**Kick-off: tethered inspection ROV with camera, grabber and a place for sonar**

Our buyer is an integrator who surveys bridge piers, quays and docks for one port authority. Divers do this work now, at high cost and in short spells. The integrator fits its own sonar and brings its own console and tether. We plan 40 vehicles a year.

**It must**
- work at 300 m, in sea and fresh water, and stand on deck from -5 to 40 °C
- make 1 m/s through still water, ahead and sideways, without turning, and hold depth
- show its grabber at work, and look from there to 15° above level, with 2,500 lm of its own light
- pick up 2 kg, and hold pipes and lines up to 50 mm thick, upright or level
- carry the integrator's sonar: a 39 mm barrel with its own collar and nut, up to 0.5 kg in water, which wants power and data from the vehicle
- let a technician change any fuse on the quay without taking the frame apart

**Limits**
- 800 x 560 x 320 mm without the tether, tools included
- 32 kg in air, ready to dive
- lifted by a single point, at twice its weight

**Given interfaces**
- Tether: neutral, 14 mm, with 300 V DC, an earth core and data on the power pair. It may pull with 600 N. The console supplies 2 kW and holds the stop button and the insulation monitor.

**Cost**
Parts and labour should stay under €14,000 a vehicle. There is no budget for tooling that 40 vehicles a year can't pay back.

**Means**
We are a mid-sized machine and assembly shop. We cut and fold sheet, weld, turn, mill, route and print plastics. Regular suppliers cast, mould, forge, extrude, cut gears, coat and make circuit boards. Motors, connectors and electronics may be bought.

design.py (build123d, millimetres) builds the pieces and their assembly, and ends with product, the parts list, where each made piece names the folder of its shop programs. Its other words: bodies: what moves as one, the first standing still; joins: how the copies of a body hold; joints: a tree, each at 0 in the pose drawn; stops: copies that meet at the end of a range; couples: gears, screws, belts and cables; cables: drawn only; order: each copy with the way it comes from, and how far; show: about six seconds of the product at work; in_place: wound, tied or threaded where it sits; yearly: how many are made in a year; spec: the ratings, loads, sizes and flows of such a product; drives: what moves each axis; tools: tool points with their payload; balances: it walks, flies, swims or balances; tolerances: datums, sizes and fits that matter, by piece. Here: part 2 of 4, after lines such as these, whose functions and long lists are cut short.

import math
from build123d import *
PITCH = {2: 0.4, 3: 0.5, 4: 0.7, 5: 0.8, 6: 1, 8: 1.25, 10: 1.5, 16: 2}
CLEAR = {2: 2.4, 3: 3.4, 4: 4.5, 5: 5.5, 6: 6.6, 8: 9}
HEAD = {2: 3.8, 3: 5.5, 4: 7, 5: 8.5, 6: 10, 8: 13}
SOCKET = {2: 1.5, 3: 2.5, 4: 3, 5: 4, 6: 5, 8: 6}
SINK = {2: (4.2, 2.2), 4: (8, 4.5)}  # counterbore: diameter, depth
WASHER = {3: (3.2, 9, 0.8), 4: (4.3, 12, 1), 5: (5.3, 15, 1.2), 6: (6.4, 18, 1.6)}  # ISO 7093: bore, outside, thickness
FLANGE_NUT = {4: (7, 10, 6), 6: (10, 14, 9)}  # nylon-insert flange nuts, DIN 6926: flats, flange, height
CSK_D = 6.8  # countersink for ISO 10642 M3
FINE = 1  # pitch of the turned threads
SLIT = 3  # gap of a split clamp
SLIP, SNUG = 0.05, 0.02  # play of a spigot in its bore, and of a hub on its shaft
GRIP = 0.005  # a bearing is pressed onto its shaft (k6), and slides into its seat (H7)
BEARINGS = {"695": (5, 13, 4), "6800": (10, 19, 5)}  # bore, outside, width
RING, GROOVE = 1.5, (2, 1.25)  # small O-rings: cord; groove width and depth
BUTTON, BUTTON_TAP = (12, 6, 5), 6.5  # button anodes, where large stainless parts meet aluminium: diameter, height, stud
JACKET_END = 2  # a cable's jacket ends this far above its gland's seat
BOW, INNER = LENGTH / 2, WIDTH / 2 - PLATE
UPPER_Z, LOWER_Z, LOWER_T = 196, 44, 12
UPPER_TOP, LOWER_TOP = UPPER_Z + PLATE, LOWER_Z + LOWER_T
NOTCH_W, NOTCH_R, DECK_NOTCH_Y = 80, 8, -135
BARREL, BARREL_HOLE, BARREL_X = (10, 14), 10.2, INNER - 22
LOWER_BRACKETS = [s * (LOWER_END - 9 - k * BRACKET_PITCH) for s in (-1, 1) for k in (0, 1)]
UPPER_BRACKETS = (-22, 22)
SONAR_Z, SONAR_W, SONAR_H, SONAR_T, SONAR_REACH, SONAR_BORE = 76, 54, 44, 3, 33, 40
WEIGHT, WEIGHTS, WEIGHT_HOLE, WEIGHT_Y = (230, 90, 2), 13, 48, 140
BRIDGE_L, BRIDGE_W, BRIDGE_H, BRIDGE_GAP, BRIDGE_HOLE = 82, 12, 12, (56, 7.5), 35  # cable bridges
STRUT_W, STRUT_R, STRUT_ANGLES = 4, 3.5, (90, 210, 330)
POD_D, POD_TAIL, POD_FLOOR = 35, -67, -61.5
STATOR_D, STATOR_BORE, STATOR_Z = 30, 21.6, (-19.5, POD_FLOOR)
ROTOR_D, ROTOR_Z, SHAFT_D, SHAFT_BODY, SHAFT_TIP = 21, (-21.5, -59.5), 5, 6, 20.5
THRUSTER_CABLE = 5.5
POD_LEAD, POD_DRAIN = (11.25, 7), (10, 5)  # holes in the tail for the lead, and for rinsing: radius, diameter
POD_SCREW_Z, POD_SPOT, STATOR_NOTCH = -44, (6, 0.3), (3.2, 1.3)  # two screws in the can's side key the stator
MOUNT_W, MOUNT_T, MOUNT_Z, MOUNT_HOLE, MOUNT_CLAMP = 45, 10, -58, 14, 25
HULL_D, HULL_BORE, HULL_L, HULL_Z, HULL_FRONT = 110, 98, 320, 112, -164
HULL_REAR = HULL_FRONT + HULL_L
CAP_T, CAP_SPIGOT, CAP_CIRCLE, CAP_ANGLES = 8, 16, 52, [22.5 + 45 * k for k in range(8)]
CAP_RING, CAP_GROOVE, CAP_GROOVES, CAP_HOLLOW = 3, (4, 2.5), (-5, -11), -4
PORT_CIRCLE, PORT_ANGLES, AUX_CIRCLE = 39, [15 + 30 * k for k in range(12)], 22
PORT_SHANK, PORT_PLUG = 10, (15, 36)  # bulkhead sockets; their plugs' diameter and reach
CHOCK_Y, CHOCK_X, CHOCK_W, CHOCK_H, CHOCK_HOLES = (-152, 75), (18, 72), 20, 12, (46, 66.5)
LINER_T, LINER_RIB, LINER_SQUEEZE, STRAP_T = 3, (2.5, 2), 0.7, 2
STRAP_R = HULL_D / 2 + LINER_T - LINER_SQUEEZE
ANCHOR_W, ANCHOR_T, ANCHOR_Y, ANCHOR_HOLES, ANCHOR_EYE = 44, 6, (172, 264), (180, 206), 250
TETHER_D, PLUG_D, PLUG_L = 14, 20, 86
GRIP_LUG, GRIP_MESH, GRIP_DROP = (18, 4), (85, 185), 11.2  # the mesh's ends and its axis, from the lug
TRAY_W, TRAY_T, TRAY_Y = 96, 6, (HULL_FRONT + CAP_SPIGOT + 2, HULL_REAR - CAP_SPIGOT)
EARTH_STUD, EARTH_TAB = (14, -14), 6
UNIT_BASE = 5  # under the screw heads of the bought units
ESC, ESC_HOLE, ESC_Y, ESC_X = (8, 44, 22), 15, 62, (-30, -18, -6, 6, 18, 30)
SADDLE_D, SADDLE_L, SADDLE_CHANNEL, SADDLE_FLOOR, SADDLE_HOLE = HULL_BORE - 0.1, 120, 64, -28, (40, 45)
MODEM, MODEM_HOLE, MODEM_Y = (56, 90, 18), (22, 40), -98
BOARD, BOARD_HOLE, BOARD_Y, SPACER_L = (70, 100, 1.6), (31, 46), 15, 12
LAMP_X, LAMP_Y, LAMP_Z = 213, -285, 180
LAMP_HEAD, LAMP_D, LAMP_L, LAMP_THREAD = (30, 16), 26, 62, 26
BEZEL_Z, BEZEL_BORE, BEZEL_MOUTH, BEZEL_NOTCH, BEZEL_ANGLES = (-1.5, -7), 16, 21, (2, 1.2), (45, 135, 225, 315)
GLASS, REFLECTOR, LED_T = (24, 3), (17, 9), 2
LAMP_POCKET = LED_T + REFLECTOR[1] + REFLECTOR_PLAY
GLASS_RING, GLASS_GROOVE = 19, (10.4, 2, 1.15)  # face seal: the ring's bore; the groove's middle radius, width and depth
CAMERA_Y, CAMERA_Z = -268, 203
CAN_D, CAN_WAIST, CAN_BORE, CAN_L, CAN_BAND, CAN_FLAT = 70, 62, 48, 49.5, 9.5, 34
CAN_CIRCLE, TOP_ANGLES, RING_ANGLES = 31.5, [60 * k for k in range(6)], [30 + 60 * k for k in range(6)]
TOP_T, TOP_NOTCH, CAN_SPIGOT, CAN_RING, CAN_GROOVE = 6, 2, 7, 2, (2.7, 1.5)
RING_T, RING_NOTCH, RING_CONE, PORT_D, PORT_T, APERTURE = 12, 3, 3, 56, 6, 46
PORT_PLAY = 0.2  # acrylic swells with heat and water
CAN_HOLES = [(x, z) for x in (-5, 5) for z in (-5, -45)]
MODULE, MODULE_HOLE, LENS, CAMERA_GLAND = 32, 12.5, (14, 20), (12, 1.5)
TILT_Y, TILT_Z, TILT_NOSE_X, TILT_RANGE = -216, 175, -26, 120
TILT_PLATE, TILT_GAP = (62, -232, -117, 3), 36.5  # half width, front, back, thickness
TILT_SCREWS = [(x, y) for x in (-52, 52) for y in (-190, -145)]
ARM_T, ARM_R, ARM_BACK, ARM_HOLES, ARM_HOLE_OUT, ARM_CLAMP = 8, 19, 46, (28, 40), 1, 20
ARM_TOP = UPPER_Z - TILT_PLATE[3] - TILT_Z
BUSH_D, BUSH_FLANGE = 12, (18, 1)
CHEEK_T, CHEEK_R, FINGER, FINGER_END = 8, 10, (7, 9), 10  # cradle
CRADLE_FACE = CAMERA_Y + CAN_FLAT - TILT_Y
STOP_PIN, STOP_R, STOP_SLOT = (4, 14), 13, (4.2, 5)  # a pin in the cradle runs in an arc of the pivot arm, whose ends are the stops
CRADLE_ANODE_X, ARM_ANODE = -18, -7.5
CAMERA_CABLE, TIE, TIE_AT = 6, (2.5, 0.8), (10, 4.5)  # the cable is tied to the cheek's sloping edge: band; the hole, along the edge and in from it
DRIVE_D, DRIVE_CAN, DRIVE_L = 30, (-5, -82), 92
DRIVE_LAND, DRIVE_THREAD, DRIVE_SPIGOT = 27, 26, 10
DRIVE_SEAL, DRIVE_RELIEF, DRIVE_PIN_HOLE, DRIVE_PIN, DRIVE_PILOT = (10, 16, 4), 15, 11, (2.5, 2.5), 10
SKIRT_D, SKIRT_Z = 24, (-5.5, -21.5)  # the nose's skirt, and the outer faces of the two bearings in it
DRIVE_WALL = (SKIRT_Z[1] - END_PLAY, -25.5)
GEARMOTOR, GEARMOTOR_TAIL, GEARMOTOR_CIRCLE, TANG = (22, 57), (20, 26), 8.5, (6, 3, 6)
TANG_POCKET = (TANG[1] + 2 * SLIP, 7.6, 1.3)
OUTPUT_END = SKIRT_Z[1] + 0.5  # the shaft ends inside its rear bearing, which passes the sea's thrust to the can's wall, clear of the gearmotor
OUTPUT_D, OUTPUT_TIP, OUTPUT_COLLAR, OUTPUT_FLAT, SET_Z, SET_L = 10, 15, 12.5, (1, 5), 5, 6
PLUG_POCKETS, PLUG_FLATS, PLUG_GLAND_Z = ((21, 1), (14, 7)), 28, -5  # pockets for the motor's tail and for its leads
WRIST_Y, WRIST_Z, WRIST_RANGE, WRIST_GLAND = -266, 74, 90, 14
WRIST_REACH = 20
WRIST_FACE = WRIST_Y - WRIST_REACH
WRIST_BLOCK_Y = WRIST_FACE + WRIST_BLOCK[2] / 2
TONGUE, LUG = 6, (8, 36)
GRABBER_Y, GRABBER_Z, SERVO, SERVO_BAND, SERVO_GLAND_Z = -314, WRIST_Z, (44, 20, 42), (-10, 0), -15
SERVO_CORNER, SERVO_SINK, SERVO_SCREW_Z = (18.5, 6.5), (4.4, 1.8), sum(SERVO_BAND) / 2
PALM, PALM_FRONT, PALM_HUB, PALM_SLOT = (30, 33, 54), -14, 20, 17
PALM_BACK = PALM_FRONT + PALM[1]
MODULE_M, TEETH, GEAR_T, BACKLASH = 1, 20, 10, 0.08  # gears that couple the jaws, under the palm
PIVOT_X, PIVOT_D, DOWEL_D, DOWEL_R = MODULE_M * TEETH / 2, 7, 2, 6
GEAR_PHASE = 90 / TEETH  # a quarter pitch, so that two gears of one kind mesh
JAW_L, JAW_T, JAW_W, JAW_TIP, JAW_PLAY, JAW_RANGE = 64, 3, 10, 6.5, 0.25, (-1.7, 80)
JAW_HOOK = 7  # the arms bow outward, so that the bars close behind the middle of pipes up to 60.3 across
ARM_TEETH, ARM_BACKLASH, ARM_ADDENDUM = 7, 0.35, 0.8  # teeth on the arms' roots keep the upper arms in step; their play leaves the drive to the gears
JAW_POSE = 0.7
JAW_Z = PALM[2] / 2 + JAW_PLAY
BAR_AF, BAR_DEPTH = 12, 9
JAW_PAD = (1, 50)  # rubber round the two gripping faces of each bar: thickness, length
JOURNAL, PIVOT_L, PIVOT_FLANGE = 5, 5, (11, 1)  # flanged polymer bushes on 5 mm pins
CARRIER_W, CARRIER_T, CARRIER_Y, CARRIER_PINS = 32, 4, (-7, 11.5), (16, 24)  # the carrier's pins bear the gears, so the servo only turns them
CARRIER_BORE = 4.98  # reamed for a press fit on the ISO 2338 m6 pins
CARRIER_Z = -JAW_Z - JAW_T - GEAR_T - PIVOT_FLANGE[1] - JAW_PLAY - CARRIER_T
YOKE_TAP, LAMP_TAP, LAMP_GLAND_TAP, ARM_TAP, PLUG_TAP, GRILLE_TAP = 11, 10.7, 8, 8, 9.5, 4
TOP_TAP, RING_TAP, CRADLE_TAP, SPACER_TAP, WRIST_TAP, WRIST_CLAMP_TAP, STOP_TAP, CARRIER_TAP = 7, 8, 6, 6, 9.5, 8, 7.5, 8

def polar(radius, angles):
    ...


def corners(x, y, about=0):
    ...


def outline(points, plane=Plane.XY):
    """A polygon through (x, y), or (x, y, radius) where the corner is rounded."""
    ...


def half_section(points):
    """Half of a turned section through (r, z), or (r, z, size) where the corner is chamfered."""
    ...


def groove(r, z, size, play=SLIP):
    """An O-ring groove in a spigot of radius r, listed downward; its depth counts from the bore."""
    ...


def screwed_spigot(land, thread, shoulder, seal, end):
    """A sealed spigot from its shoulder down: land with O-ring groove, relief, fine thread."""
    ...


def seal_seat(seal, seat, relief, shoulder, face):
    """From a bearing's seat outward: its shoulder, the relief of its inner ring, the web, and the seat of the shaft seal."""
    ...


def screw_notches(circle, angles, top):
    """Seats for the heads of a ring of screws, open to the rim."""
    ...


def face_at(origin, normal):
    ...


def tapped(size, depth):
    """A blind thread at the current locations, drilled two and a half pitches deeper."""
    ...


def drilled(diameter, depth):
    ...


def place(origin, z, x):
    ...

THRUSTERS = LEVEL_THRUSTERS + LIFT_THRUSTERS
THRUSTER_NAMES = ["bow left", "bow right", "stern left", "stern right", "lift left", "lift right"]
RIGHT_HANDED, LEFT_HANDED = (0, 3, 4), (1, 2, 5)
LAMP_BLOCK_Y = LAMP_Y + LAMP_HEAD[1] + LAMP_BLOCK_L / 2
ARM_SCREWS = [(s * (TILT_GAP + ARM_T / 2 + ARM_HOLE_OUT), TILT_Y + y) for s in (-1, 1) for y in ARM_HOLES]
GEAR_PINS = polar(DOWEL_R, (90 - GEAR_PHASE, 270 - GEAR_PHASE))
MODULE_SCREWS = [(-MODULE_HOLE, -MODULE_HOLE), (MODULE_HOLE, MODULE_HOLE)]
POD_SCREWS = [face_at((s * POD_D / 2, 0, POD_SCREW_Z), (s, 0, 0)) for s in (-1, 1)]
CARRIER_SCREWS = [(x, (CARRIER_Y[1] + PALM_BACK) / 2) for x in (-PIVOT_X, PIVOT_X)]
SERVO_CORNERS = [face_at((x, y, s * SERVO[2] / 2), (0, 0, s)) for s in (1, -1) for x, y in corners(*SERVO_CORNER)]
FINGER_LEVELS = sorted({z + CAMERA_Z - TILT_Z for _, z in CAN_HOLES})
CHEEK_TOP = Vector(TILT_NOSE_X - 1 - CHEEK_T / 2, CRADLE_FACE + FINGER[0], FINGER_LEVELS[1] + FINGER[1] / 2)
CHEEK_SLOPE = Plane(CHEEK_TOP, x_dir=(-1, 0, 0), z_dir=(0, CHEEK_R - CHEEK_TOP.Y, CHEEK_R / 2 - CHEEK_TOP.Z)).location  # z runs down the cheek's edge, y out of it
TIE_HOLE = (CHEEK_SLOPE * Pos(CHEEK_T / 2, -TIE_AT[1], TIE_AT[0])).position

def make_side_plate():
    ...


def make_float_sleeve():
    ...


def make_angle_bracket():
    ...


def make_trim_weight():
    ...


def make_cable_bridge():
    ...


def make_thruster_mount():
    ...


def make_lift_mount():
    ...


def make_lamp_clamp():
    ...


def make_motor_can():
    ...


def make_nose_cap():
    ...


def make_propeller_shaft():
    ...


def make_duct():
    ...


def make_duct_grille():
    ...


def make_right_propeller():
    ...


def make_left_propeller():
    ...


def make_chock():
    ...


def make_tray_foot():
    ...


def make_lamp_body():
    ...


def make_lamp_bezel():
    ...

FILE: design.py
# ---- Camera and its tilt
def make_camera_shell():
    r, waist = CAN_D / 2, CAN_WAIST / 2
    slope = CAN_BAND + r - waist
    with BuildPart() as part:
        revolve(half_section([(CAN_BORE / 2, 0, 0.8), (r, 0, 0.3), (r, -CAN_BAND), (waist, -slope), (waist, slope - CAN_L), (r, CAN_BAND - CAN_L), (r, -CAN_L, 0.3), (CAN_BORE / 2, -CAN_L, 0.8)]))
        with Locations((0, CAN_FLAT, 0)):  # seat of the cradle
            Box(CAN_D, CAN_D, 2 * CAN_L, align=(Align.CENTER, Align.MIN, Align.CENTER), mode=Mode.SUBTRACT)
        with Locations(*polar(CAN_CIRCLE, TOP_ANGLES)):
            tapped(3, TOP_TAP)
        with Locations(*[face_at((x, y, -CAN_L), (0, 0, -1)) for x, y in polar(CAN_CIRCLE, RING_ANGLES)]):
            tapped(3, RING_TAP)
        with Locations(*[face_at((x, CAN_FLAT, z), (0, 1, 0)) for x, z in CAN_HOLES]):
            tapped(3, CRADLE_TAP)
    return part.part


def camera_spigot(play=SLIP):
    r = (CAN_BORE - play) / 2
    return [(r, 0), *groove(r, -CAN_SPIGOT / 2, CAN_GROOVE, play), (r, -CAN_SPIGOT, 0.6)]


def make_camera_cap():
    with BuildPart() as part:
        revolve(half_section([(CAMERA_GLAND[0] / 2, TOP_T), (CAN_D / 2, TOP_T, 0.8), (CAN_D / 2, 0, 0.3), *camera_spigot(), (CAMERA_GLAND[0] / 2, -CAN_SPIGOT)]))
        extrude(screw_notches(CAN_CIRCLE, TOP_ANGLES, TOP_T), -TOP_NOTCH, mode=Mode.SUBTRACT)
        with Locations(*polar(CAN_CIRCLE, TOP_ANGLES)):
            Hole(CLEAR[3] / 2)
        with Locations(*[face_at((x, y, -CAN_SPIGOT), (0, 0, -1)) for x, y in MODULE_SCREWS]):
            tapped(3, SPACER_TAP)
    return part.part


def make_camera_window():
    with BuildPart() as part:
        revolve(half_section([(0, PORT_T), (PORT_D / 2, PORT_T, 0.5), (PORT_D / 2, 0), *camera_spigot(PORT_PLAY), (0, -CAN_SPIGOT)]))
    return part.part


def make_window_ring():
    seat, deep = PORT_D / 2 + 0.2, PORT_T + 0.15
    with BuildPart() as part:
        revolve(half_section([(seat, 0), (CAN_D / 2, 0, 0.3), (CAN_D / 2, RING_T, 0.3), (APERTURE / 2, RING_T, RING_CONE), (APERTURE / 2, deep), (seat, deep)]))
        extrude(screw_notches(CAN_CIRCLE, RING_ANGLES, RING_T), -RING_NOTCH, mode=Mode.SUBTRACT)
        with Locations(*polar(CAN_CIRCLE, RING_ANGLES)):
            Hole(CLEAR[3] / 2)
    return part.part


def make_cradle():
    (thick, wide), levels = FINGER, FINGER_LEVELS
    low, high, back = levels[0] - wide / 2, levels[1] + wide / 2, CRADLE_FACE + thick
    with BuildPart() as part:
        extrude(outline([(CRADLE_FACE, low), (back, low), (CHEEK_R, -CHEEK_R / 2, 4), (CHEEK_R, CHEEK_R / 2, 4), (back, high), (CRADLE_FACE, high)], Plane.YZ.offset(TILT_NOSE_X - 1)), -CHEEK_T)
        with BuildSketch(Plane.YZ.offset(TILT_NOSE_X - 1)):
            with Locations(*[(CRADLE_FACE + thick / 2, z) for z in levels]):
                Rectangle(thick, wide)
        extrude(amount=FINGER_END - TILT_NOSE_X + 1)
        with Locations(face_at((TILT_NOSE_X - 1, 0, 0), (1, 0, 0))):
            drilled(OUTPUT_D + SNUG, CHEEK_T)
        with Locations(face_at((TILT_NOSE_X - 1, -STOP_R, 0), (1, 0, 0))):
            drilled(STOP_PIN[0], CHEEK_T)
        with Locations(face_at(TIE_HOLE, (-1, 0, 0))):
            drilled(CLEAR[3], CHEEK_T)
        with Locations(face_at((CRADLE_ANODE_X, back, levels[1]), (0, 1, 0))):
            drilled(4, thick)
        with Locations(*[face_at((x, back, z + CAMERA_Z - TILT_Z), (0, 1, 0)) for x, z in CAN_HOLES]):
            drilled(CLEAR[3], thick)
        with Locations(face_at((TILT_NOSE_X - SET_Z, CHEEK_R, 0), (0, 1, 0))):
            drilled(4, CHEEK_R)
    return part.part


def make_tilt_plate():
    half, front, back, thick = TILT_PLATE
    side = [(half, back, 4), (half, front, 2), (TILT_GAP, front, 2), (TILT_GAP, DECK_NOTCH_Y, NOTCH_R)]
    with BuildPart() as part:
        extrude(outline(side + [(-x, y, r) for x, y, r in reversed(side)]), thick)
        with Locations(*TILT_SCREWS):
            Hole(CLEAR[4] / 2)
        with Locations(*[(x, y, thick) for x, y in ARM_SCREWS]):
            CounterSinkHole(CLEAR[3] / 2, CSK_D / 2, counter_sink_angle=90)
    return part.part


def tilt_arm(bore, side):
    """x runs aft from the tilt axis, y up."""
    with BuildPart() as part:
        extrude(outline([(-ARM_R, ARM_TOP), (-ARM_R, -ARM_R, ARM_R - 1), (ARM_BACK, -ARM_R, 6), (ARM_BACK, ARM_TOP)]), ARM_T / 2, both=True)
        Hole(bore / 2)
        with Locations(*[face_at((x, ARM_TOP, side * ARM_HOLE_OUT), (0, 1, 0)) for x in ARM_HOLES]):
            tapped(3, ARM_TAP)
    return part.part


def make_pivot_arm():
    with BuildPart() as part:
        add(tilt_arm(BUSH_D, -1))
        with BuildSketch(Plane.XY.offset(ARM_T / 2)):
            SlotArc(Edge.make_circle(STOP_R, start_angle=180 - TILT_RANGE, end_angle=180), STOP_SLOT[0])
        extrude(amount=-STOP_SLOT[1], mode=Mode.SUBTRACT)
    return part.part


def make_drive_arm():
    with BuildPart() as part:
        add(tilt_arm(DRIVE_D + SLIP, 1))
        Box(ARM_BACK, SLIT, ARM_T, align=(Align.MIN, Align.CENTER, Align.CENTER), mode=Mode.SUBTRACT)
        with Locations(face_at((ARM_CLAMP, -ARM_R, 0), (0, -1, 0))):
            drilled(CLEAR[4], ARM_R)
            drilled(4, ARM_R + ARM_TOP)
        with Locations(face_at((ARM_BACK, ARM_ANODE, 0), (1, 0, 0))):
            tapped(4, BUTTON_TAP)
    return part.part


# ---- Sealed drive
def make_drive_can():
    (front, back), minor, bore = DRIVE_CAN, (DRIVE_THREAD - FINE) / 2, GEARMOTOR[0] / 2 + 0.2

    def mouth(z, way):
        return [(DRIVE_LAND / 2, z, 0.5), (DRIVE_LAND / 2, z + way * 5), (DRIVE_THREAD / 2, z + way * 5), (DRIVE_THREAD / 2, z + way * (DRIVE_SPIGOT + 1)), (minor, z + way * (DRIVE_SPIGOT + 1))]

    with BuildPart() as part:
        revolve(half_section([
            (DRIVE_D / 2, back, 0.3), (DRIVE_D / 2, front, 0.3), *mouth(front, -1), (minor, DRIVE_WALL[0]),
            (DRIVE_RELIEF / 2, DRIVE_WALL[0]), (DRIVE_RELIEF / 2, DRIVE_WALL[0] - 0.5), (DRIVE_PILOT / 2, DRIVE_WALL[0] - 0.5), (DRIVE_PILOT / 2, DRIVE_WALL[1], 0.3),
            (bore, DRIVE_WALL[1]), (bore, back + DRIVE_SPIGOT + 3, 0.5), (minor, back + DRIVE_SPIGOT + 3), *reversed(mouth(back, 1)),
        ]))
        with Locations(*[(x, y, DRIVE_WALL[0]) for x, y in polar(GEARMOTOR_CIRCLE, STRUT_ANGLES)]):
            drilled(CLEAR[2], DRIVE_WALL[0] - DRIVE_WALL[1])
            drilled(*SINK[2])
    return part.part


def drive_nose(face):
    seat, shoulder, (front, back) = BEARINGS["6800"][1], DRIVE_CAN[0], SKIRT_Z
    end = shoulder - DRIVE_SPIGOT - 0.5
    with BuildPart() as part:
        revolve(half_section([
            (DRIVE_D / 2, face, 0.8), (DRIVE_D / 2, shoulder), *screwed_spigot(DRIVE_LAND, DRIVE_THREAD, shoulder, shoulder - 2.2, end),
            (SKIRT_D / 2, end), (SKIRT_D / 2, back, 0.3), (seat / 2, back, 0.4), *seal_seat(DRIVE_SEAL, seat, DRIVE_RELIEF, face + front, face),
        ]))
        with Locations((-DRIVE_PIN_HOLE, 0, face), (DRIVE_PIN_HOLE, 0, face)):  # for a pin spanner
            drilled(*DRIVE_PIN)
    return part.part


def make_drive_nose():
    return drive_nose(0)


def make_wrist_nose():
    return drive_nose(WRIST_REACH)


def make_drive_plug():
    top, end, ((tail, step), (leads, floor)) = DRIVE_L + DRIVE_CAN[1], -DRIVE_SPIGOT - 0.5, PLUG_POCKETS
    with BuildPart() as part:
        revolve(half_section([
            (0, top), (DRIVE_D / 2, top, 0.5), (DRIVE_D / 2, 0), *screwed_spigot(DRIVE_LAND, DRIVE_THREAD, 0, -2.2, end),
            (tail / 2, end, 0.3), (tail / 2, step), (leads / 2, step), (leads / 2, floor), (0, floor),
        ]))
        with Locations((0, -PLUG_FLATS / 2 - 1), (0, PLUG_FLATS / 2 + 1)):  # spanner flats, one of which seats the cable gland
            Box(DRIVE_D, 2, top, align=(Align.CENTER, Align.CENTER, Align.MIN), mode=Mode.SUBTRACT)
        with Locations(face_at((0, PLUG_FLATS / 2, -PLUG_GLAND_Z), (0, 1, 0))):
            tapped(6, PLUG_TAP)
    return part.part


def output_shaft(face):
    front, back, width, seat, (flat, long) = face + SKIRT_Z[0], SKIRT_Z[1], BEARINGS["6800"][2], (OUTPUT_D + GRIP) / 2, OUTPUT_FLAT
    with BuildPart() as part:
        revolve(half_section([
            (0, face + OUTPUT_TIP), (OUTPUT_D / 2, face + OUTPUT_TIP, 0.5), (OUTPUT_D / 2, front + 1), (seat, front), (seat, front - width),
            (OUTPUT_COLLAR / 2, front - width), (OUTPUT_COLLAR / 2, back + width), (seat, back + width), (seat, OUTPUT_END, 0.3), (0, OUTPUT_END),
        ]))
        with Locations((0, OUTPUT_D / 2, face + SET_Z)):
            Box(OUTPUT_D, 2 * flat, long, mode=Mode.SUBTRACT)
        with BuildSketch(Plane.XY.offset(OUTPUT_END)):  # pocket for the gearmotor's tang
            RectangleRounded(*TANG_POCKET)
        extrude(amount=TANG[2], mode=Mode.SUBTRACT)
    return part.part


def make_output_shaft():
    return output_shaft(0)


def make_wrist_shaft():
    return output_shaft(WRIST_REACH)


# ---- Grabber
def make_palm():
    (wide, deep, high), hub_end = PALM, WRIST_FACE - 1 - GRABBER_Y
    with BuildPart() as part:
        with Locations((0, PALM_FRONT, 0)):
            Box(*PALM, align=(Align.CENTER, Align.MIN, Align.CENTER))
        with BuildSketch(Plane.XZ) as hub:
            Circle(PALM_HUB / 2)
            with Locations((-TONGUE / 2, 0)):
                RectangleRounded(*LUG, 1, align=(Align.MAX, Align.CENTER))
            fillet(hub.vertices().filter_by(lambda v: abs(v.X + TONGUE / 2) < 0.01 and abs(v.Y) < PALM_HUB / 2), 3.3)
        extrude(amount=-hub_end)
        with BuildSketch(Plane.YZ):
            RectangleRounded(SERVO[1] + 0.2, SERVO[2] + 0.2, 3.2)
        extrude(amount=wide, both=True, mode=Mode.SUBTRACT)
        with BuildSketch():  # the servo's horn slides in here
            with Locations((-PIVOT_X - wide / 2, 0)):
                SlotCenterToCenter(wide, PALM_SLOT)
        extrude(amount=-high, mode=Mode.SUBTRACT)
        with Locations(face_at((0, hub_end, 0), (0, 1, 0))):
            drilled(OUTPUT_D + SNUG, hub_end)
        with Locations(face_at((0, PALM_FRONT, SERVO_SCREW_Z), (0, -1, 0))):
            drilled(CLEAR[3], -PALM_FRONT)
        with Locations(face_at((-TONGUE / 2 - LUG[0], WRIST_FACE - SET_Z - GRABBER_Y, 0), (-1, 0, 0))):
            drilled(4, PALM_HUB / 2)
        with Locations(*[(x, 0, high / 2) for x in (-PIVOT_X, PIVOT_X)]):
            drilled(4, high / 2)
        with Locations((0, CARRIER_SCREWS[0][1], high / 2)):
            tapped(4, BUTTON_TAP)
        with Locations(face_at((PIVOT_X, 0, -high / 2), (0, 0, -1))):
            drilled(JOURNAL + SNUG, high / 2)
        with Locations(*[face_at((x, y, -high / 2), (0, 0, -1)) for x, y in CARRIER_SCREWS]):
            tapped(4, CARRIER_TAP)
    return part.part


def make_gear_carrier():
    (front, wall), floor, top = CARRIER_Y, CARRIER_Z + CARRIER_T, -PALM[2] / 2
    with BuildPart() as part:
        half = CARRIER_W / 2
        extrude(outline([(-half, front, 5), (half, front, 5), (half, PALM_BACK, 1), (-half, PALM_BACK, 1)], Plane.XY.offset(CARRIER_Z)), top - CARRIER_Z)
        with Locations((0, wall, floor)):
            Box(CARRIER_W, CARRIER_W, CARRIER_W, align=(Align.CENTER, Align.MAX, Align.MIN), mode=Mode.SUBTRACT)
        with Locations((-PIVOT_X, 0, floor), (PIVOT_X, 0, floor)):
            Hole(CARRIER_BORE / 2)
        with Locations(*[(x, y, top) for x, y in CARRIER_SCREWS]):
            Hole(CLEAR[4] / 2)
    return part.part


def toothed_wheel(backlash, addendum):
    """Involute teeth, 20 degrees; the first stands on the x axis."""
    pitch, angle = MODULE_M * TEETH / 2, math.radians(20)
    base, root, tip = pitch * math.cos(angle), pitch - 1.25 * MODULE_M, pitch + addendum

    def flank(r, tooth, side):
        pressure = math.acos(min(base / r, 1))
        half = (math.pi * MODULE_M / 2 - backlash) / (2 * pitch) + math.tan(angle) - angle - math.tan(pressure) + pressure
        return polar(r, [360 * tooth / TEETH + side * math.degrees(half)])[0]

    radii = [base + (tip - base) * k / 4 for k in range(5)]
    with BuildSketch() as sketch:
        with BuildLine():
            for k in range(TEETH):
                for side in (-1, 1):
                    Line(flank(root, k, side), flank(base, k, side))
                    Spline([flank(r, k, side) for r in radii])
                RadiusArc(flank(tip, k, -1), flank(tip, k, 1), -tip)
                RadiusArc(flank(root, k, 1), flank(root, k + 1, -1), -root)
        make_face()
    return sketch.sketch


def jaw_arm(side):
    """side is -1 for the left jaw and 1 for the right; the teeth stand as those of the jaw's gear do."""
    step, first = 360 / TEETH, (-1, 5)[side > 0]
    sector = polar(2 * PIVOT_X, [GEAR_PHASE + step * (first + k - 0.5) for k in range(ARM_TEETH + 1)])
    teeth = (Rot(0, 0, GEAR_PHASE) * toothed_wheel(ARM_BACKLASH, ARM_ADDENDUM)) & outline([(0, 0), *sector])
    with BuildPart() as part:
        with BuildSketch() as sketch:
            SlotArc(Edge.make_three_point_arc((0, 0), (side * JAW_HOOK, -JAW_L / 2), (0, -JAW_L)), JAW_W)
            Circle(PIVOT_X - 1.25 * MODULE_M)
            with Locations((0, -JAW_L)):
                Circle(JAW_TIP)
            fillet(sketch.vertices().filter_by(lambda v: -JAW_L + 0.1 < v.Y < -0.1), 3)
            add(teeth)
        extrude(amount=JAW_T, dir=(0, 0, 1))
        Hole(PIVOT_D / 2)
        with Locations((0, -DOWEL_R), (0, DOWEL_R)):
            Hole(DOWEL_D / 2)
        with Locations(face_at((0, -JAW_L, 0), (0, 0, -1))):
            CounterSinkHole(CLEAR[3] / 2, CSK_D / 2, counter_sink_angle=90)
    return part.part


def make_left_jaw_arm():
    return jaw_arm(-1)


def make_right_jaw_arm():
    return jaw_arm(1)


def make_jaw_gear():
    with BuildPart() as part:
        extrude(toothed_wheel(BACKLASH, MODULE_M), GEAR_T, dir=(0, 0, 1))
        Hole(PIVOT_D / 2)
        with Locations(*GEAR_PINS):
            Hole(DOWEL_D / 2)
    return part.part


def make_jaw_bar():
    with BuildPart() as part:
        with BuildSketch():
            RegularPolygon(BAR_AF / 2, 6, major_radius=False)
        extrude(amount=JAW_Z, both=True)
        with Locations(*[face_at((0, 0, s * JAW_Z), (0, 0, s)) for s in (-1, 1)]):
            tapped(3, BAR_DEPTH)
    return part.part


def turned(points):
    with BuildPart() as part:
        revolve(half_section(points))
    return part.part


def ring(bore, outside, low, high):
    return turned([(bore / 2, low), (outside / 2, low), (outside / 2, high), (bore / 2, high)])


def socketed(points, key, top, depth):
    with BuildPart() as part:
        revolve(half_section(points))
        with BuildSketch(Plane.XY.offset(top)):
            RegularPolygon(key / 2, 6, major_radius=False)
        extrude(amount=-depth, mode=Mode.SUBTRACT)
    return part.part


def make_cap_screw(d, length):
    return socketed([(0, -length), (d / 2, -length, 0.12 * d), (d / 2, 0), (HEAD[d] / 2, 0), (HEAD[d] / 2, d, 0.1 * d), (0, d)], SOCKET[d], d, 0.55 * d)


def make_countersunk_screw(length):
    return socketed([(0, -length), (1.5, -length, 0.3), (1.5, -1.86), (3.36, 0), (0, 0)], 2, 0, 1.3)


def make_pan_screw(d, length):
    r, high = {2: (2, 1.6), 3: (2.8, 2.4)}[d]
    with BuildPart() as part:
        revolve(half_section([(0, -length), (d / 2, -length, 0.12 * d), (d / 2, 0), (r, 0), (r, 0.45 * high), (0.58 * r, high), (0, high)]))
        with Locations((0, 0, high)):
            for turn in (0, 90):
                Box(d, d / 5, high, rotation=(0, 0, turn), mode=Mode.SUBTRACT)
    return part.part


def make_shoulder_screw():
    return socketed([(0, -4), (2, -4, 0.4), (2, 0), (JOURNAL / 2, 0), (JOURNAL / 2, PIVOT_L), (4.5, PIVOT_L), (4.5, PIVOT_L + 2.5, 0.4), (0, PIVOT_L + 2.5)], 2.5, PIVOT_L + 2.5, 2)


def make_button_anode():
    d, high, stud = BUTTON
    return socketed([(0, -stud), (2, -stud, 0.4), (2, 0), (d / 2, 0), (d / 2, high, 1), (0, high)], 3, high, 2.5)


def make_set_screw(length):
    return socketed([(0, -length), (2, -length, 0.48), (2, 0), (0, 0)], 2, 0, 1.95)


def make_thumb_screw():
    return turned([(0, -10), (1.5, -10, 0.3), (1.5, 0), (3, 0), (3, 1.5), (2.2, 2), (2.2, 5), (5, 5, 0.3), (5, 7.5, 0.3), (0, 7.5)])


def hex_fitting(flats, height, points, bore=0):
    """A hexagon on z = 0, with a turned shank and nose."""
    with BuildPart() as part:
        with BuildSketch():
            RegularPolygon(flats / 2, 6, major_radius=False)
        extrude(amount=height)
        revolve(half_section(points))
        if bore:
            Hole(bore / 2)
    return part.part


def make_lock_nut(d, flats, hexagon, height):
    return hex_fitting(flats, hexagon, [(0, 0), (0.47 * flats, 0), (0.47 * flats, height, 0.12 * d), (0, height)], d)


def make_flange_nut(d):
    flats, flange, height = FLANGE_NUT[d]
    return hex_fitting(flats, 0.75 * height, [(0, 0), (flange / 2, 0), (flange / 2, 0.2 * d), (0.47 * flats, 0.4 * d), (0.47 * flats, height, 0.12 * d), (0, height)], d)


def make_barrel_nut():
    with BuildPart() as part:
        Cylinder(BARREL[0] / 2, BARREL[1])
        with Locations(face_at((0, 0, 0), (1, 0, 0))):
            Hole(5 / 2)
    return part.part

def make_penetrator(d, shank, flats, nose, jacket=0, cores=0):
    """The cable's jacket is potted into the head, and only its cores pass the shank."""
    with BuildPart() as part:
        add(hex_fitting(flats, 5, [(0, -shank), (d / 2, -shank, 0.4), (d / 2, 0), (0.42 * flats, 0), (0.42 * flats, nose, 0.5), (0, nose)], cores))
        if jacket:
            with Locations((0, 0, nose)):
                drilled(jacket, nose - JACKET_END)
    return part.part


def make_round_gland(d, shank, head, height, jacket, cores):
    """The jacket is gripped in the head, which has two flats."""
    with BuildPart() as part:
        revolve(half_section([(cores / 2, -shank), (d / 2, -shank, 0.3), (d / 2, 0), (head / 2, 0), (head / 2, height, 0.6), (jacket / 2, height), (jacket / 2, JACKET_END), (cores / 2, JACKET_END)]))
        with Locations((0, head - 0.5, JACKET_END), (0, 0.5 - head, JACKET_END)):
            Box(head, head, height, align=(Align.CENTER, Align.CENTER, Align.MIN), mode=Mode.SUBTRACT)
    return part.part


def make_hull_socket():
    return hex_fitting(14, 5, [(0, -PORT_SHANK), (5, -PORT_SHANK, 0.4), (5, 0), (6, 5), (6, 14, 0.5), (0, 14)])


def make_hull_plug():
    d, reach = PORT_PLUG
    return turned([(6, 6), (d / 2, 6, 0.4), (d / 2, 24), (4.5, reach), (0, reach), (0, 15), (6, 15)])


def make_tether_grip():
    (lug, thick), (start, end), r = GRIP_LUG, GRIP_MESH, TETHER_D / 2 + 0.1
    with BuildPart() as part:
        with BuildSketch():
            Circle(lug / 2)
            Rectangle(thick, start + 10, align=(Align.CENTER, Align.MIN))
            Circle(8.5 / 2, mode=Mode.SUBTRACT)
        extrude(amount=-thick)
        with BuildSketch(Plane.XZ.offset(-start)):
            with Locations((0, -GRIP_DROP)):
                Circle(r + 1.4)
                Circle(r, mode=Mode.SUBTRACT)
        extrude(amount=start - end)
    return part.part


def make_cable_tie():
    """Drawn tight round a cable that lies on y = 0, and round the cheek under it."""
    (wide, thick), half, low = TIE, CHEEK_T / 2, 1.1 - TIE_AT[1]

    def loop(out):
        return outline([(-half - out, low - out), (half + out, low - out), (half + out, CAMERA_CABLE + out, 3 + out), (-half - out, CAMERA_CABLE + out, 3 + out)])

    with BuildPart() as part:
        extrude(loop(thick) - loop(0), wide / 2, both=True)
        with Locations((0, CAMERA_CABLE, 0)):
            Box(4, 3, 4, align=(Align.CENTER, Align.MIN, Align.CENTER))
    return part.part


def make_grommet():
    bore, r = THRUSTER_CABLE / 2, POD_LEAD[1] / 2
    return turned([(bore, POD_FLOOR - 1), (r, POD_FLOOR - 1, 0.3), (r, POD_TAIL), (r + 1.5, POD_TAIL), (r + 1, POD_TAIL - 2), (bore, POD_TAIL - 2)])


def make_stator():
    with BuildPart() as part:
        add(ring(STATOR_BORE, STATOR_D, STATOR_Z[1], STATOR_Z[0]))
        with Locations(*POD_SCREWS):
            drilled(STATOR_NOTCH[0], STATOR_NOTCH[1] + (POD_D - STATOR_D) / 2)
    return part.part


def make_jaw_bush(length):
    bore, (flange, thick) = (JOURNAL + SLIP) / 2, PIVOT_FLANGE
    return turned([(bore, 0), (PIVOT_D / 2, 0, 0.3), (PIVOT_D / 2, length), (flange / 2, length), (flange / 2, length + thick), (bore, length + thick)])


def make_jaw_pad():
    """It covers the faces of the bar that look along x and 60 degrees from it."""
    thick, long = JAW_PAD
    with BuildPart() as part:
        with BuildSketch():
            RegularPolygon(BAR_AF / 2 + thick, 6, major_radius=False, rotation=30)
            RegularPolygon(BAR_AF / 2, 6, major_radius=False, rotation=30, mode=Mode.SUBTRACT)
            add(outline([(0, 0), *polar(2 * BAR_AF, (-25, 30, 85))]), mode=Mode.INTERSECT)
        extrude(amount=long / 2, both=True)
    return part.part


def make_spacer():
    with BuildPart() as part:
        add(hex_fitting(5.5, SPACER_L, [(0, -5), (1.5, -5, 0.3), (1.5, 1), (0, 1)]))
        with Locations((0, 0, SPACER_L)):
            drilled(3, 8)
    return part.part


def make_dowel(d, length, bore=0):
    return turned([(bore / 2, 0), (d / 2, 0, d / 10), (d / 2, length, d / 10), (bore / 2, length)])


def make_ring_terminal():
    with BuildPart() as part:
        with BuildSketch():
            SlotCenterPoint((0, -EARTH_TAB / 2), (0, 0), 6)
            Circle(3.2 / 2, mode=Mode.SUBTRACT)
        extrude(amount=0.8)
        with Locations((0, -EARTH_TAB)):
            Cylinder(1.8, 7, align=(Align.CENTER, Align.CENTER, Align.MIN))
    return part.part


def make_o_ring(bore, cord):
    with BuildPart() as part:
        Torus((bore + cord) / 2, cord / 2)
    return part.part


def make_bearing(name):
    """Inner and outer ring."""
    bore, outside, width = BEARINGS[name]
    return ring(bore, bore + 0.33 * (outside - bore), 0, width), ring(bore + 0.39 * (outside - bore), outside, 0, width)


def make_lip_seal(bore, outside, width):
    r, big = bore / 2, outside / 2 + 0.1  # the rubber case is sold oversize, and grips its seat
    return turned([(big, -width, 0.3), (big, 0, 0.3), (big - 1, 0), (big - 1, 1 - width), (r + 1, 1 - width), (r + 0.8, -0.5), (r, -0.5), (r, -1.2), (r + 0.3, -width)])


def make_eye_bolt():
    with BuildPart() as part:
        revolve(half_section([(0, -55), (4, -55, 0.8), (4, 0), (10, 0), (10, 6, 2), (0, 6)]))
        with Locations((0, 0, 18.5)):
            Torus(14, 4, rotation=(90, 0, 90))
    return part.part


def make_liner():
    (wide, high), half, tip = LINER_RIB, CHOCK_W / 2, STRAP_R - LINER_T
    ribs = [p for z in (-half / 2, half / 2) for p in ((tip + high, z - wide / 2), (tip, z - wide / 2), (tip, z + wide / 2), (tip + high, z + wide / 2))]
    with BuildPart() as part:
        revolve(half_section([(STRAP_R, half), (STRAP_R, -half), (tip + high, -half), *ribs, (tip + high, half)]), revolution_arc=180)
    return part.part


def make_washer(size):
    bore, outside, thick = WASHER[size]
    return ring(bore, outside, 0, thick)


def make_tilt_bush():
    bore, (flange, thick), face = (OUTPUT_D + SLIP) / 2, BUSH_FLANGE, ARM_T / 2
    return turned([(bore, -face), (BUSH_D / 2, -face, 0.3), (BUSH_D / 2, face), (flange / 2, face), (flange / 2, face + thick), (bore, face + thick, 0.3)])


def make_module(size, holes, d, depth, relief=0):
    """A potted or cased unit that stands on z = 0, with holes in its base; relief opens the case above them for screw heads."""
    with BuildPart() as part:
        Box(*size, align=(Align.CENTER, Align.CENTER, Align.MIN))
        fillet(part.edges().filter_by(Axis.Z), 1.5)
        with Locations(*[face_at((x, y, 0), (0, 0, -1)) for x, y in holes]):
            drilled(d, depth)
        if relief:
            with Locations(*[(x, y, size[2]) for x, y in holes]):
                drilled(relief, size[2] - depth)
    return part.part


def make_modem():
    with BuildPart() as part:
        add(make_module(MODEM, corners(*MODEM_HOLE), CLEAR[3], UNIT_BASE, 6.5))
        with Locations((10, 0, MODEM[2])):  # the camera's socket
            Box(16, 20, 11, align=(Align.CENTER, Align.CENTER, Align.MIN))
    return part.part


def make_camera_module():
    with BuildPart() as part:
        with BuildSketch():
            RectangleRounded(MODULE, MODULE, 3)
            with Locations(*MODULE_SCREWS):
                Circle(3.2 / 2, mode=Mode.SUBTRACT)
        extrude(amount=BOARD[2])
        revolve(half_section([(0, 1), (8.5, 1), (8.5, 9), (6, 9), (6, LENS[1] - 3), (LENS[0] / 2, LENS[1] - 3), (LENS[0] / 2, LENS[1] + 1, 0.5), (0, LENS[1] + 1)]))
    return part.part


def make_led_module():
    with BuildPart() as part:
        Cylinder(REFLECTOR[0] / 2, LED_T, align=(Align.CENTER, Align.CENTER, Align.MIN))
        Box(5, 5, LED_T + 1.2, align=(Align.CENTER, Align.CENTER, Align.MIN))
    return part.part


def make_gearmotor():
    (d, length), (slim, tail), face = GEARMOTOR, GEARMOTOR_TAIL, DRIVE_WALL[1]
    pilot, end = (DRIVE_PILOT - SLIP) / 2, face - length
    with BuildPart() as part:
        revolve(half_section([
            (TANG[0] / 2, face + 2), (pilot, face + 2, 0.3), (pilot, face), (d / 2, face, 0.3), (d / 2, end + tail), (slim / 2, end + tail), (slim / 2, end, 0.5),
            (0, end), (0, face - 8), (TANG[0] / 2, face - 8),
        ]))
        with Locations(*[(x, y, face) for x, y in polar(GEARMOTOR_CIRCLE, STRUT_ANGLES)]):
            drilled(2, 4)
    return part.part


def make_gearmotor_output():
    (d, thick, long), shoulder = TANG, DRIVE_WALL[0]
    with BuildPart() as part:
        revolve(half_section([(0, DRIVE_WALL[1] - 7.9), ((d - SLIP) / 2, DRIVE_WALL[1] - 7.9), ((d - SLIP) / 2, shoulder + long, 0.3), (0, shoulder + long)]))
        with Locations((-thick / 2 - d / 2, 0, shoulder), (thick / 2 + d / 2, 0, shoulder)):
            Box(d, d, long, align=(Align.CENTER, Align.CENTER, Align.MIN), mode=Mode.SUBTRACT)
    return part.part


def make_servo():
    """Lid, middle case, gear case and output horn of the jaw servo, which stands with its horn down."""
    with BuildPart() as case:
        Box(*SERVO)
        fillet(case.edges(), 3)
        with Locations(face_at((-PIVOT_X, 0, -SERVO[2] / 2), (0, 0, -1))):
            drilled(6, 8)
        with Locations(face_at((0, -SERVO[1] / 2, SERVO_SCREW_Z), (0, -1, 0))):
            drilled(3, 6)
        with Locations(*SERVO_CORNERS):
            drilled(*SERVO_SINK)
            drilled(2, SERVO_SINK[1] + 7)
        with Locations(face_at((SERVO[0] / 2, 0, SERVO_GLAND_Z), (1, 0, 0))):
            drilled(6, 8)
    with BuildPart() as horn:
        top, r = SERVO[2] / 2, (6 - SLIP) / 2
        revolve(half_section([(0, top - 7.9), (r, top - 7.9), (r, top + 0.5), (8, top + 0.5), (8, JAW_Z), (0, JAW_Z)]))
        with Locations((0, 0, JAW_Z)):
            with Locations((0, -DOWEL_R), (0, DOWEL_R)):
                drilled(DOWEL_D, 4)
    lower, upper = (Plane.XY.offset(z) for z in SERVO_BAND)
    return case.part.split(upper), case.part.split(upper, Keep.BOTTOM).split(lower), case.part.split(lower, Keep.BOTTOM), horn.part


# ---- Frames of the units
UP, DOWN, FORE, AFT, LEFT, RIGHT = (0, 0, 1), (0, 0, -1), (0, -1, 0), (0, 1, 0), (-1, 0, 0), (1, 0, 0)
FLIP = Rot(180, 0, 0)
SIDES = [place((-INNER, 0, 0), LEFT, FORE), place((INNER, 0, 0), RIGHT, AFT)]
BRACKETS = [place((s * INNER, y, z), way, (-s, 0, 0)) for s in (-1, 1) for ys, z, way in ((LOWER_BRACKETS, LOWER_TOP, UP), (UPPER_BRACKETS, UPPER_Z, DOWN)) for y in ys]
SONAR = place((INNER, 0, SONAR_Z), UP, LEFT)
MOUNTS = [at * Pos(0, 0, MOUNT_Z) for at in THRUSTERS]
CAPS = [place((0, HULL_FRONT, HULL_Z), FORE, RIGHT), place((0, HULL_REAR, HULL_Z), AFT, LEFT)]
STERN_FACE = CAPS[1] * Pos(0, 0, CAP_T)
EARTH = CAPS[1] * place((*EARTH_STUD, -CAP_SPIGOT), DOWN, LEFT)
ANCHOR_Z = UPPER_Z - ANCHOR_T
GRIP_AT = Pos(0, ANCHOR_EYE, ANCHOR_Z)
STACK_Z = LOWER_Z - WEIGHTS * WEIGHT[2]
SADDLES = [place((0, y, HULL_Z), FORE, RIGHT) for y in CHOCK_Y]
TRAY_TOP, TRAY_BOTTOM = HULL_Z + TRAY_T / 2, HULL_Z - TRAY_T / 2
BOARD_Z = TRAY_TOP + SPACER_L
CONVERTER_Z, MODEM_TOP = HULL_Z + SADDLE_FLOOR, TRAY_TOP + MODEM[2]
SIGNAL_PORTS, THRUSTER_PORTS = ([STERN_FACE * Pos(x, y) for x, y in polar(PORT_CIRCLE, angles)] for angles in (PORT_ANGLES[:6], PORT_ANGLES[6:]))
LAMPS = [place((s * LAMP_X, LAMP_Y, LAMP_Z), FORE, RIGHT) for s in (-1, 1)]
LAMP_CLAMPS = [place((s * LAMP_X, LAMP_BLOCK_Y, LAMP_Z), (0, -s, 0), (s, 0, 0)) for s in (-1, 1)]
LAMP_SEAT = BEZEL_Z[1] - GLASS[1]
CAMERA = Pos(0, CAMERA_Y, CAMERA_Z)
CAMERA_ENDS = [CAMERA, CAMERA * Pos(0, 0, -CAN_L) * FLIP]
CAMERA_INSIDE = CAMERA * place((0, 0, -CAN_SPIGOT), DOWN, AFT)
TILT = Pos(0, TILT_Y, TILT_Z)
ARMS = [place((s * (TILT_GAP + ARM_T / 2), TILT_Y, TILT_Z), RIGHT, AFT) for s in (-1, 1)]
OUTPUTS = [place((TILT_NOSE_X, TILT_Y, TILT_Z), LEFT, UP), place((0, WRIST_Y, WRIST_Z), FORE, UP)]
DRIVES = [OUTPUTS[0], OUTPUTS[1] * Rot(0, 0, WRIST_GLAND)]
DRIVE_FACES = (0, WRIST_REACH)
PLUGS = [at * Pos(0, 0, DRIVE_CAN[1]) * Rot(0, 180, 0) for at in DRIVES]
DRIVE_BEARINGS = [at * Pos(0, 0, z) for at, face in zip(DRIVES, DRIVE_FACES) for z in (face + SKIRT_Z[0] - BEARINGS["6800"][2], SKIRT_Z[1])]
WRIST_BLOCK_AT = place((0, WRIST_BLOCK_Y, WRIST_Z), FORE, RIGHT)
GRABBER = Pos(0, GRABBER_Y, GRABBER_Z)
JAWS = [GRABBER * Pos(s * PIVOT_X, 0, 0) * Rot(0, 0, -s * JAW_POSE) for s in (-1, 1)]
JAW_ARMS = [[at * Pos(0, 0, z) for z in (JAW_Z, -JAW_Z - JAW_T)] for at in JAWS]
JAW_GEARS = [at * Pos(0, 0, -JAW_Z - JAW_T - GEAR_T) * Rot(0, 0, GEAR_PHASE) for at in JAWS]
HORN = JAWS[0] * FLIP


# ---- Cable ways
LANE_Z, UPPER_TURN, LOWER_TURN = UPPER_Z - BRIDGE_GAP[1] / 2, 220, 227
SOCKET_Y, SOCKET_Z = BOARD_Y + BOARD[1] / 2, BOARD_Z + BOARD[2]
SOCKET_X = {"left lamp": -23.5, "wrist": -12.3, "jaw": 0, "tilt": 12.3, "right lamp": 23.5}


def spot(at, x, y, z):
    return tuple((at * Pos(x, y, z)).position)


def cable(d, way, finish="black rubber", starts_on="frame", moving=0, free=0):
    """A cable along a polyline whose corners are bent at a little over three diameters; its first points may ride on a moving body, and the next hang free."""
    points, radius = [Vector(p) for p in way], 3.2 * d
    through = [(0, points[0], points[1] - points[0])]
    for k, (before, here, after) in enumerate(zip(points, points[1:], points[2:]), 1):
        a, b = (here - before).normalized(), (after - here).normalized()
        half = math.radians(a.get_angle(b)) / 2
        if half < 0.01:
            through.append((k, here, a))
            continue
        middle = here + (b - a).normalized() * radius * (1 / math.cos(half) - 1)
        through += [(k, here - a * radius * math.tan(half), a), (k, middle, a + b), (k, here + b * radius * math.tan(half), b)]
    through.append((len(points), points[-1], points[-1] - points[-2]))
    return {"d": d, "finish": finish, "through": [[starts_on if k < moving else "frame", list(p), list(t.normalized())] for k, p, t in through if not moving <= k < moving + free]}


def port(angle, z):
    """A point on the axis of the rear cap's socket at that angle, counted from the right; z runs aft from the cap's face."""
    x, up = polar(PORT_CIRCLE, [angle])[0]
    return (x, HULL_REAR + CAP_T + z, HULL_Z + up)


def to_plug(lane, angle, z=LANE_Z):
    """Aft along a lane under the deck, round, and forward into the plug at that angle."""
    turn = LOWER_TURN if 200 < angle % 360 < 340 else UPPER_TURN
    x, y, level = port(angle, PORT_PLUG[1])
    return [(lane, turn, z), (x, turn, level), (x, y, level)]


def from_socket(angle):
    return [port(angle, -PORT_SHANK), port(angle, -CAP_T - CAP_SPIGOT - 18)]


def mirrored(side, angle):
    return angle if side > 0 else 180 - angle


def board_lead(angle, name):
    x, z = SOCKET_X[name], SOCKET_Z + 2
    return cable(4, [*from_socket(angle), (x, SOCKET_Y + 20, z), (x, SOCKET_Y - 1, z)], "grey plastic")


def thruster_cables(k):
    at, side = THRUSTERS[k], (-1, 1)[k % 2]
    angle = mirrored(side, (-75, -15, -45)[k // 2])
    start, out = spot(at, 0, POD_LEAD[0], STATOR_Z[1]), spot(at, 0, POD_LEAD[0], POD_TAIL - (29 if k > 3 else 20))
    way = [
        [(out[0], -122, 172), (side * 66, -122, 178), (side * 66, -96, 178), (side * 66, -70, LANE_Z), *to_plug(side * 66, angle)],
        [(out[0], 122, 172), (side * 80, 122, 180), *to_plug(side * 80, angle, 180)],
        [(side * 140, 36, out[2]), (side * 112, 50, LANE_Z), (side * 75, 50, LANE_Z), *to_plug(side * 75, angle)],
    ][k // 2]
    x, z = side * ESC_X[(3, 5, 4)[k // 2]], TRAY_BOTTOM - (17, 9, 14)[k // 2]
    return [cable(THRUSTER_CABLE, [start, out, *way]), cable(5, [*from_socket(angle), (x, ESC_Y + ESC[1] / 2 + 12, z), (x, ESC_Y + ESC[1] / 2, z)], "grey plastic")]


def lamp_cables(k):
    side, led, end = (-1, 1)[k], LAMP_SEAT - LAMP_POCKET, -LAMP_L - JACKET_END
    way = [spot(LAMPS[k], 0, 0, end), (side * LAMP_X, -190, LAMP_Z), (side * LAMP_X, -100, LANE_Z), (side * 57, -100, LANE_Z)]
    return [
        cable(5, way + to_plug(side * 57, mirrored(side, 15))), board_lead(mirrored(side, 15), ("left lamp", "right lamp")[k]),
        cable(3, [spot(LAMPS[k], 0, 0, z) for z in (led, end)], "grey plastic"),
    ]


def drive_cables(k):
    def gland(r):
        return spot(PLUGS[k], 0, r, -PLUG_GLAND_Z)

    side, end = (1, -1)[k], PLUG_FLATS / 2 + JACKET_END
    way = [[gland(60), (48, -112, 183)], [gland(38), (-58, -181, 95), (-68, -183, 140), (-64, -150, 172), (-48, -112, 183)]][k]
    return [
        cable(4, [gland(end), *way, (side * 48, -80, LANE_Z), *to_plug(side * 48, mirrored(side, 45))]), board_lead(mirrored(side, 45), ("tilt", "wrist")[k]),
        cable(2.5, [spot(PLUGS[k], 0, -3, DRIVE_CAN[1] - DRIVE_WALL[1] + GEARMOTOR[1]), gland(3), gland(end)], "grey plastic"),
    ]


def jaw_cables():
    def gland(out):
        return spot(GRABBER, SERVO[0] / 2 + out, 0, SERVO_GLAND_Z)

    way = [(48, -282, 94), (22, -260, 112), (-31, -228, 122), (-69, -212, 134), (-60, -190, 150), (-54, -160, 172), (-40, -112, 179), (-40, -80, LANE_Z)]
    return [
        cable(2.5, [gland(-8), gland(JACKET_END)], "grey plastic", "wrist", 3),
        cable(4, [gland(JACKET_END), gland(26), *way, *to_plug(-40, 105)], starts_on="wrist", moving=2), board_lead(105, "jaw"),
    ]


def camera_cables():
    """The arch and the run down the cheek turn with the camera; the loop that hangs from the tilt axis takes up the turning."""
    end, cheek, edge = spot(CAMERA, 0, 0, TOP_T + JACKET_END), CHEEK_TOP.X, TILT * CHEEK_SLOPE * Pos(0, CAMERA_CABLE / 2)
    arch = [spot(CAMERA, 0, 0, 39), spot(CAMERA, cheek, 20, 39), spot(edge, 0, 0, -22), spot(edge, 0, 0, 31)]
    loop = [spot(edge, 0, 0, 42), (cheek, -200, 122), (-51, -200, 122), (-73, -200, 122), (-68, -192, 160), (-52, -160, 182), (-31, -112, 185), (-31, -75, LANE_Z)]
    return [
        cable(4, [spot(CAMERA_INSIDE, 0, 0, SPACER_L), end], "grey plastic", "camera", 3),
        cable(CAMERA_CABLE, [end, *arch, *loop, *to_plug(-31, 75)], starts_on="camera", moving=5, free=2),
        cable(5, [port(75, -PORT_SHANK), (10, -45, HULL_Z + 37.7), (10, -72, MODEM_TOP + 6), (10, MODEM_Y + 10, MODEM_TOP + 6)], "blue plastic"),
    ]


def tether_cable():
    level = ANCHOR_Z - GRIP_DROP
    loop = [(0, 350, HULL_Z), (10, 350, 20), (20, 258, 20), (20, 258, level), (0, ANCHOR_EYE + GRIP_MESH[0] - 10, level)]
    return cable(TETHER_D, [spot(STERN_FACE, 0, 0, PLUG_L), *loop, (0, ANCHOR_EYE + GRIP_MESH[1] + 15, level)], "yellow rubber")


NOSES, SHAFTS, JAW_ARM_NAMES = ("Drive nose-1", "Wrist nose-1"), ("Output shaft-1", "Wrist shaft-1"), ("Left jaw arm", "Right jaw arm")


def copies(name, *numbers):
    return [f"{name}-{n}" for n in numbers]


def span(name, first, last):
    return copies(name, *range(first, last + 1))


def put(names, way=None, travel=40):
    names = [names] if isinstance(names, str) else names
    return {"put": names} if way is None else {"put": names, "from": [round(v, 6) for v in way], "travel": travel}


def group(name, *steps):
    return {"group": name, "steps": list(steps)}


def axis_of(at):
    return at.z_axis.direction


def thruster_steps(k):
    n, name, ahead, across = k + 1, THRUSTER_NAMES[k], axis_of(THRUSTERS[k]), THRUSTERS[k].x_axis.direction
    return [
        group(f"{name} rotor", put(f"Propeller shaft-{n}"), put(f"Thruster rotor-{n}", -ahead, 50),
              put([f"Tail bearing inner-{n}", f"Tail bearing outer-{n}"], -ahead, 10), put([f"Nose bearing inner-{n}", f"Nose bearing outer-{n}"], ahead, 35)),
        group(f"{name} thruster", put(f"Motor can-{n}"), put(f"Lead grommet-{n}", -ahead, 10), put(f"Thruster stator-{n}", ahead, 55),
              put(f"Stator screw, thread lock-{2 * n - 1}", -across, 10), put(f"Stator screw, thread lock-{2 * n}", across, 10),
              put(f"@{name} rotor", ahead, 60), put(f"Duct-{n}", ahead, 45), put(f"Nose cap-{n}", ahead, 55), {"put": [f"Drive pin-{n}"], "path": [list(12 * across), list(30 * ahead)]},
              put(propeller(k), ahead, 30), put(f"Propeller nut-{n}", ahead, 15),
              put(f"Duct grille-{n}", ahead, 20), put(span("Grille screw, thread lock", 3 * n - 2, 3 * n), ahead, 15), put(mount(k), -ahead, 30), put(f"Mount clamp screw, thread lock-{n}", across, 25)),
    ]


def propeller(k):
    return f"Right propeller-{RIGHT_HANDED.index(k) + 1}" if k in RIGHT_HANDED else f"Left propeller-{LEFT_HANDED.index(k) + 1}"


def mount(k):
    return f"Thruster mount-{k + 1}" if k < 4 else f"Lift mount-{k - 3}"


def drive_steps(k):
    n, name, ahead = k + 1, ("tilt", "wrist")[k], axis_of(DRIVES[k])
    return [
        group(f"{name} shaft", put(SHAFTS[k]), *[put([f"Output bearing inner-{b}", f"Output bearing outer-{b}"], way, 30) for b, way in ((2 * n - 1, ahead), (2 * n, -ahead))]),
        group(f"{name} nose", put(NOSES[k]), put(f"Drive seal-{n}", ahead, 10), put(f"Drive O-ring-{2 * n - 1}", -ahead, 22), put(f"@{name} shaft", -ahead, 40 + DRIVE_FACES[k])),
        group(f"{name} plug", put(f"Drive plug-{n}"), put(f"Drive O-ring-{2 * n}", ahead, 12)),
        group(f"{name} drive", put(f"Drive can-{n}"), put([f"Gearmotor-{n}", f"Gearmotor output-{n}"], -ahead, 70), put(span("Gearmotor screw, thread lock", 3 * n - 2, 3 * n), ahead, 25),
              put(f"@{name} nose", ahead, 25), put(f"@{name} plug", -ahead, 15), put(f"Drive gland-{n}", PLUGS[k].y_axis.direction, 10)),
    ]


def lamp_steps(n):
    return group(f"lamp {n}", put(f"Lamp body-{n}"), put(f"Lamp penetrator-{n}", AFT, 15),
                 *[put(f"{name}-{n}", FORE, 28) for name in ("LED module", "Reflector", "Lamp O-ring", "Lamp glass", "Lamp bezel")])


def side_steps(n):
    (inward, outward), first = ((RIGHT, LEFT), (LEFT, RIGHT))[n - 1], 6 * n - 5
    sonar = [put("Sonar bracket-1", inward, 20), put(span("Sonar bracket screw", 1, 4), inward, 20), put(span("Sonar bracket nut", 1, 4), outward, 15)] * (n == 2)
    return group(f"side {n}", put(f"Side plate-{n}"), put(span("Angle bracket", first, first + 5), inward, 20), put(span("Bracket side screw", first, first + 5), inward, 20),
                 put(span("Side nut", first, first + 5), outward, 15), *sonar)


def jaw_steps(n):
    arm, inward = JAW_ARM_NAMES[n - 1], (*polar(1, [(30, 150)[n - 1]])[0], 0)
    return [
        group(f"jaw gear {n}", put(f"{arm}-2"), put(span("Jaw pin", 2 * n - 1, 2 * n), DOWN, 15), put(f"Jaw gear-{n}", DOWN, 15), put(f"Gear bush-{n}", DOWN, 15)),
        group(f"upper arm {n}", put(f"{arm}-1"), put(f"Arm bush-{n}", UP, 10)),
        group(f"bar {n}", put(f"Jaw bar-{n}"), put(f"Jaw pad-{n}", inward, 10)),
    ]


def made(name, material, finish, **more):
    return {name: {"folder": name.lower().replace(" ", "_"), "material": material, "finish": finish, **more}}


def bought(names, spec, finish="stainless steel", **more):
    return {name: {"bought": spec, "finish": finish, **more} for name in names.split("; ")}


def screws(names, spec):
    return bought(names, spec, material=STAINLESS)


def thread(d, start, end, male=False, pitch=None):
    return {"male": male, "d": d, "pitch": pitch or PITCH[d], "from": list(start), "to": list(end)}


def axial(d, start, end, male=False, pitch=None, at=(0, 0)):
    return thread(d, (*at, start), (*at, end), male, pitch)


def fit(at, d, size, ra=0.8):
    return {"at": list(at), "d": d, "size": size, "ra": ra}


def seal_fits(bore, land, grooves, size, play=SLIP, grade="h7"):
    """A sealed spigot and the roots of its grooves; its bore is H8."""
    return [fit((0, 0, land), bore - play, grade, ra=1.6), *[fit((0, 0, z), bore - 2 * size[1], "h9") for z in grooves]]


HDPE, ALLOY, STAINLESS, ACETAL, NITRILE = "HDPE", "aluminium 6061-T6", "stainless steel 316", "acetal (POM)", "rubber NBR"
BLACK, ANODISED, BRIGHT = "#1c1d20 plastic", "#1a1b1e anodised", "stainless steel"

if __name__ == "__main__":
    side_plate, bracket, weight, sleeve, bridge = make_side_plate(), make_angle_bracket(), make_trim_weight(), make_float_sleeve(), make_cable_bridge()
    can, nose, shaft, duct, thruster_mount, lift_mount = make_motor_can(), make_nose_cap(), make_propeller_shaft(), make_duct(), make_thruster_mount(), make_lift_mount()
    right_propeller, left_propeller, grille = make_right_propeller(), make_left_propeller(), make_duct_grille()
    chock, liner, foot, spacer, washer = make_chock(), make_liner(), make_tray_foot(), make_spacer(), make_washer(4)
    edge_washer, float_washer, nut, big_nut, barrel_nut, button = make_washer(5), make_washer(6), make_flange_nut(4), make_flange_nut(6), make_barrel_nut(), make_button_anode()
    lamp_body, bezel, lamp_clamp, led = make_lamp_body(), make_lamp_bezel(), make_lamp_clamp(), make_led_module()
    drive_can, drive_plug = make_drive_can(), make_drive_plug()
    gearmotor, gearmotor_output = make_gearmotor(), make_gearmotor_output()
    left_arm, right_arm, jaw_gear, jaw_bar, jaw_pad = make_left_jaw_arm(), make_right_jaw_arm(), make_jaw_gear(), make_jaw_bar(), make_jaw_pad()
    arm_bush, gear_bush, pivot_screw, thumb_screw = make_jaw_bush(JAW_T), make_jaw_bush(GEAR_T), make_shoulder_screw(), make_thumb_screw()
    servo_lid, servo_middle, servo_gears, servo_horn = make_servo()
    lengths = {2: (5,), 3: (8, 10, 12, 16), 4: (12, 16, 20, 25, 30, 35), 5: (16, 40), 6: (50, 80), 8: (10,)}
    screw = {(d, length): make_cap_screw(d, length) for d in lengths for length in lengths[d]}
    countersunk, stop_screw, set_screw, propeller_nut = make_countersunk_screw(10), make_countersunk_screw(12), make_set_screw(SET_L), make_lock_nut(4, 7, 3.2, 5)
    stator_screw, case_screw, drive_pin, jaw_pin = make_pan_screw(3, 3), make_pan_screw(2, 6), make_dowel(DOWEL_D, 10), make_dowel(DOWEL_D, 12, 1.2)
    (pod_inner, pod_outer), (output_inner, output_outer) = (make_bearing(name) for name in BEARINGS)
    stator, rotor, grommet = make_stator(), ring(SHAFT_BODY + SLIP, ROTOR_D, ROTOR_Z[1], ROTOR_Z[0]), make_grommet()
    drive_seal, drive_ring, lamp_ring = make_lip_seal(*DRIVE_SEAL), make_o_ring(DRIVE_LAND - 2 * GROOVE[1], RING), make_o_ring(GLASS_RING, RING)
    cap_ring, camera_ring = make_o_ring(HULL_BORE - 2 * CAP_GROOVE[1], CAP_RING), make_o_ring(CAN_BORE - 2 * CAN_GROOVE[1], CAN_RING)
    penetrator, gland, hull_socket, hull_plug = make_penetrator(8, 6, 11, 10, 5.3, 3.5), make_round_gland(6, 7, 9, 9, 4.2, 3), make_hull_socket(), make_hull_plug()
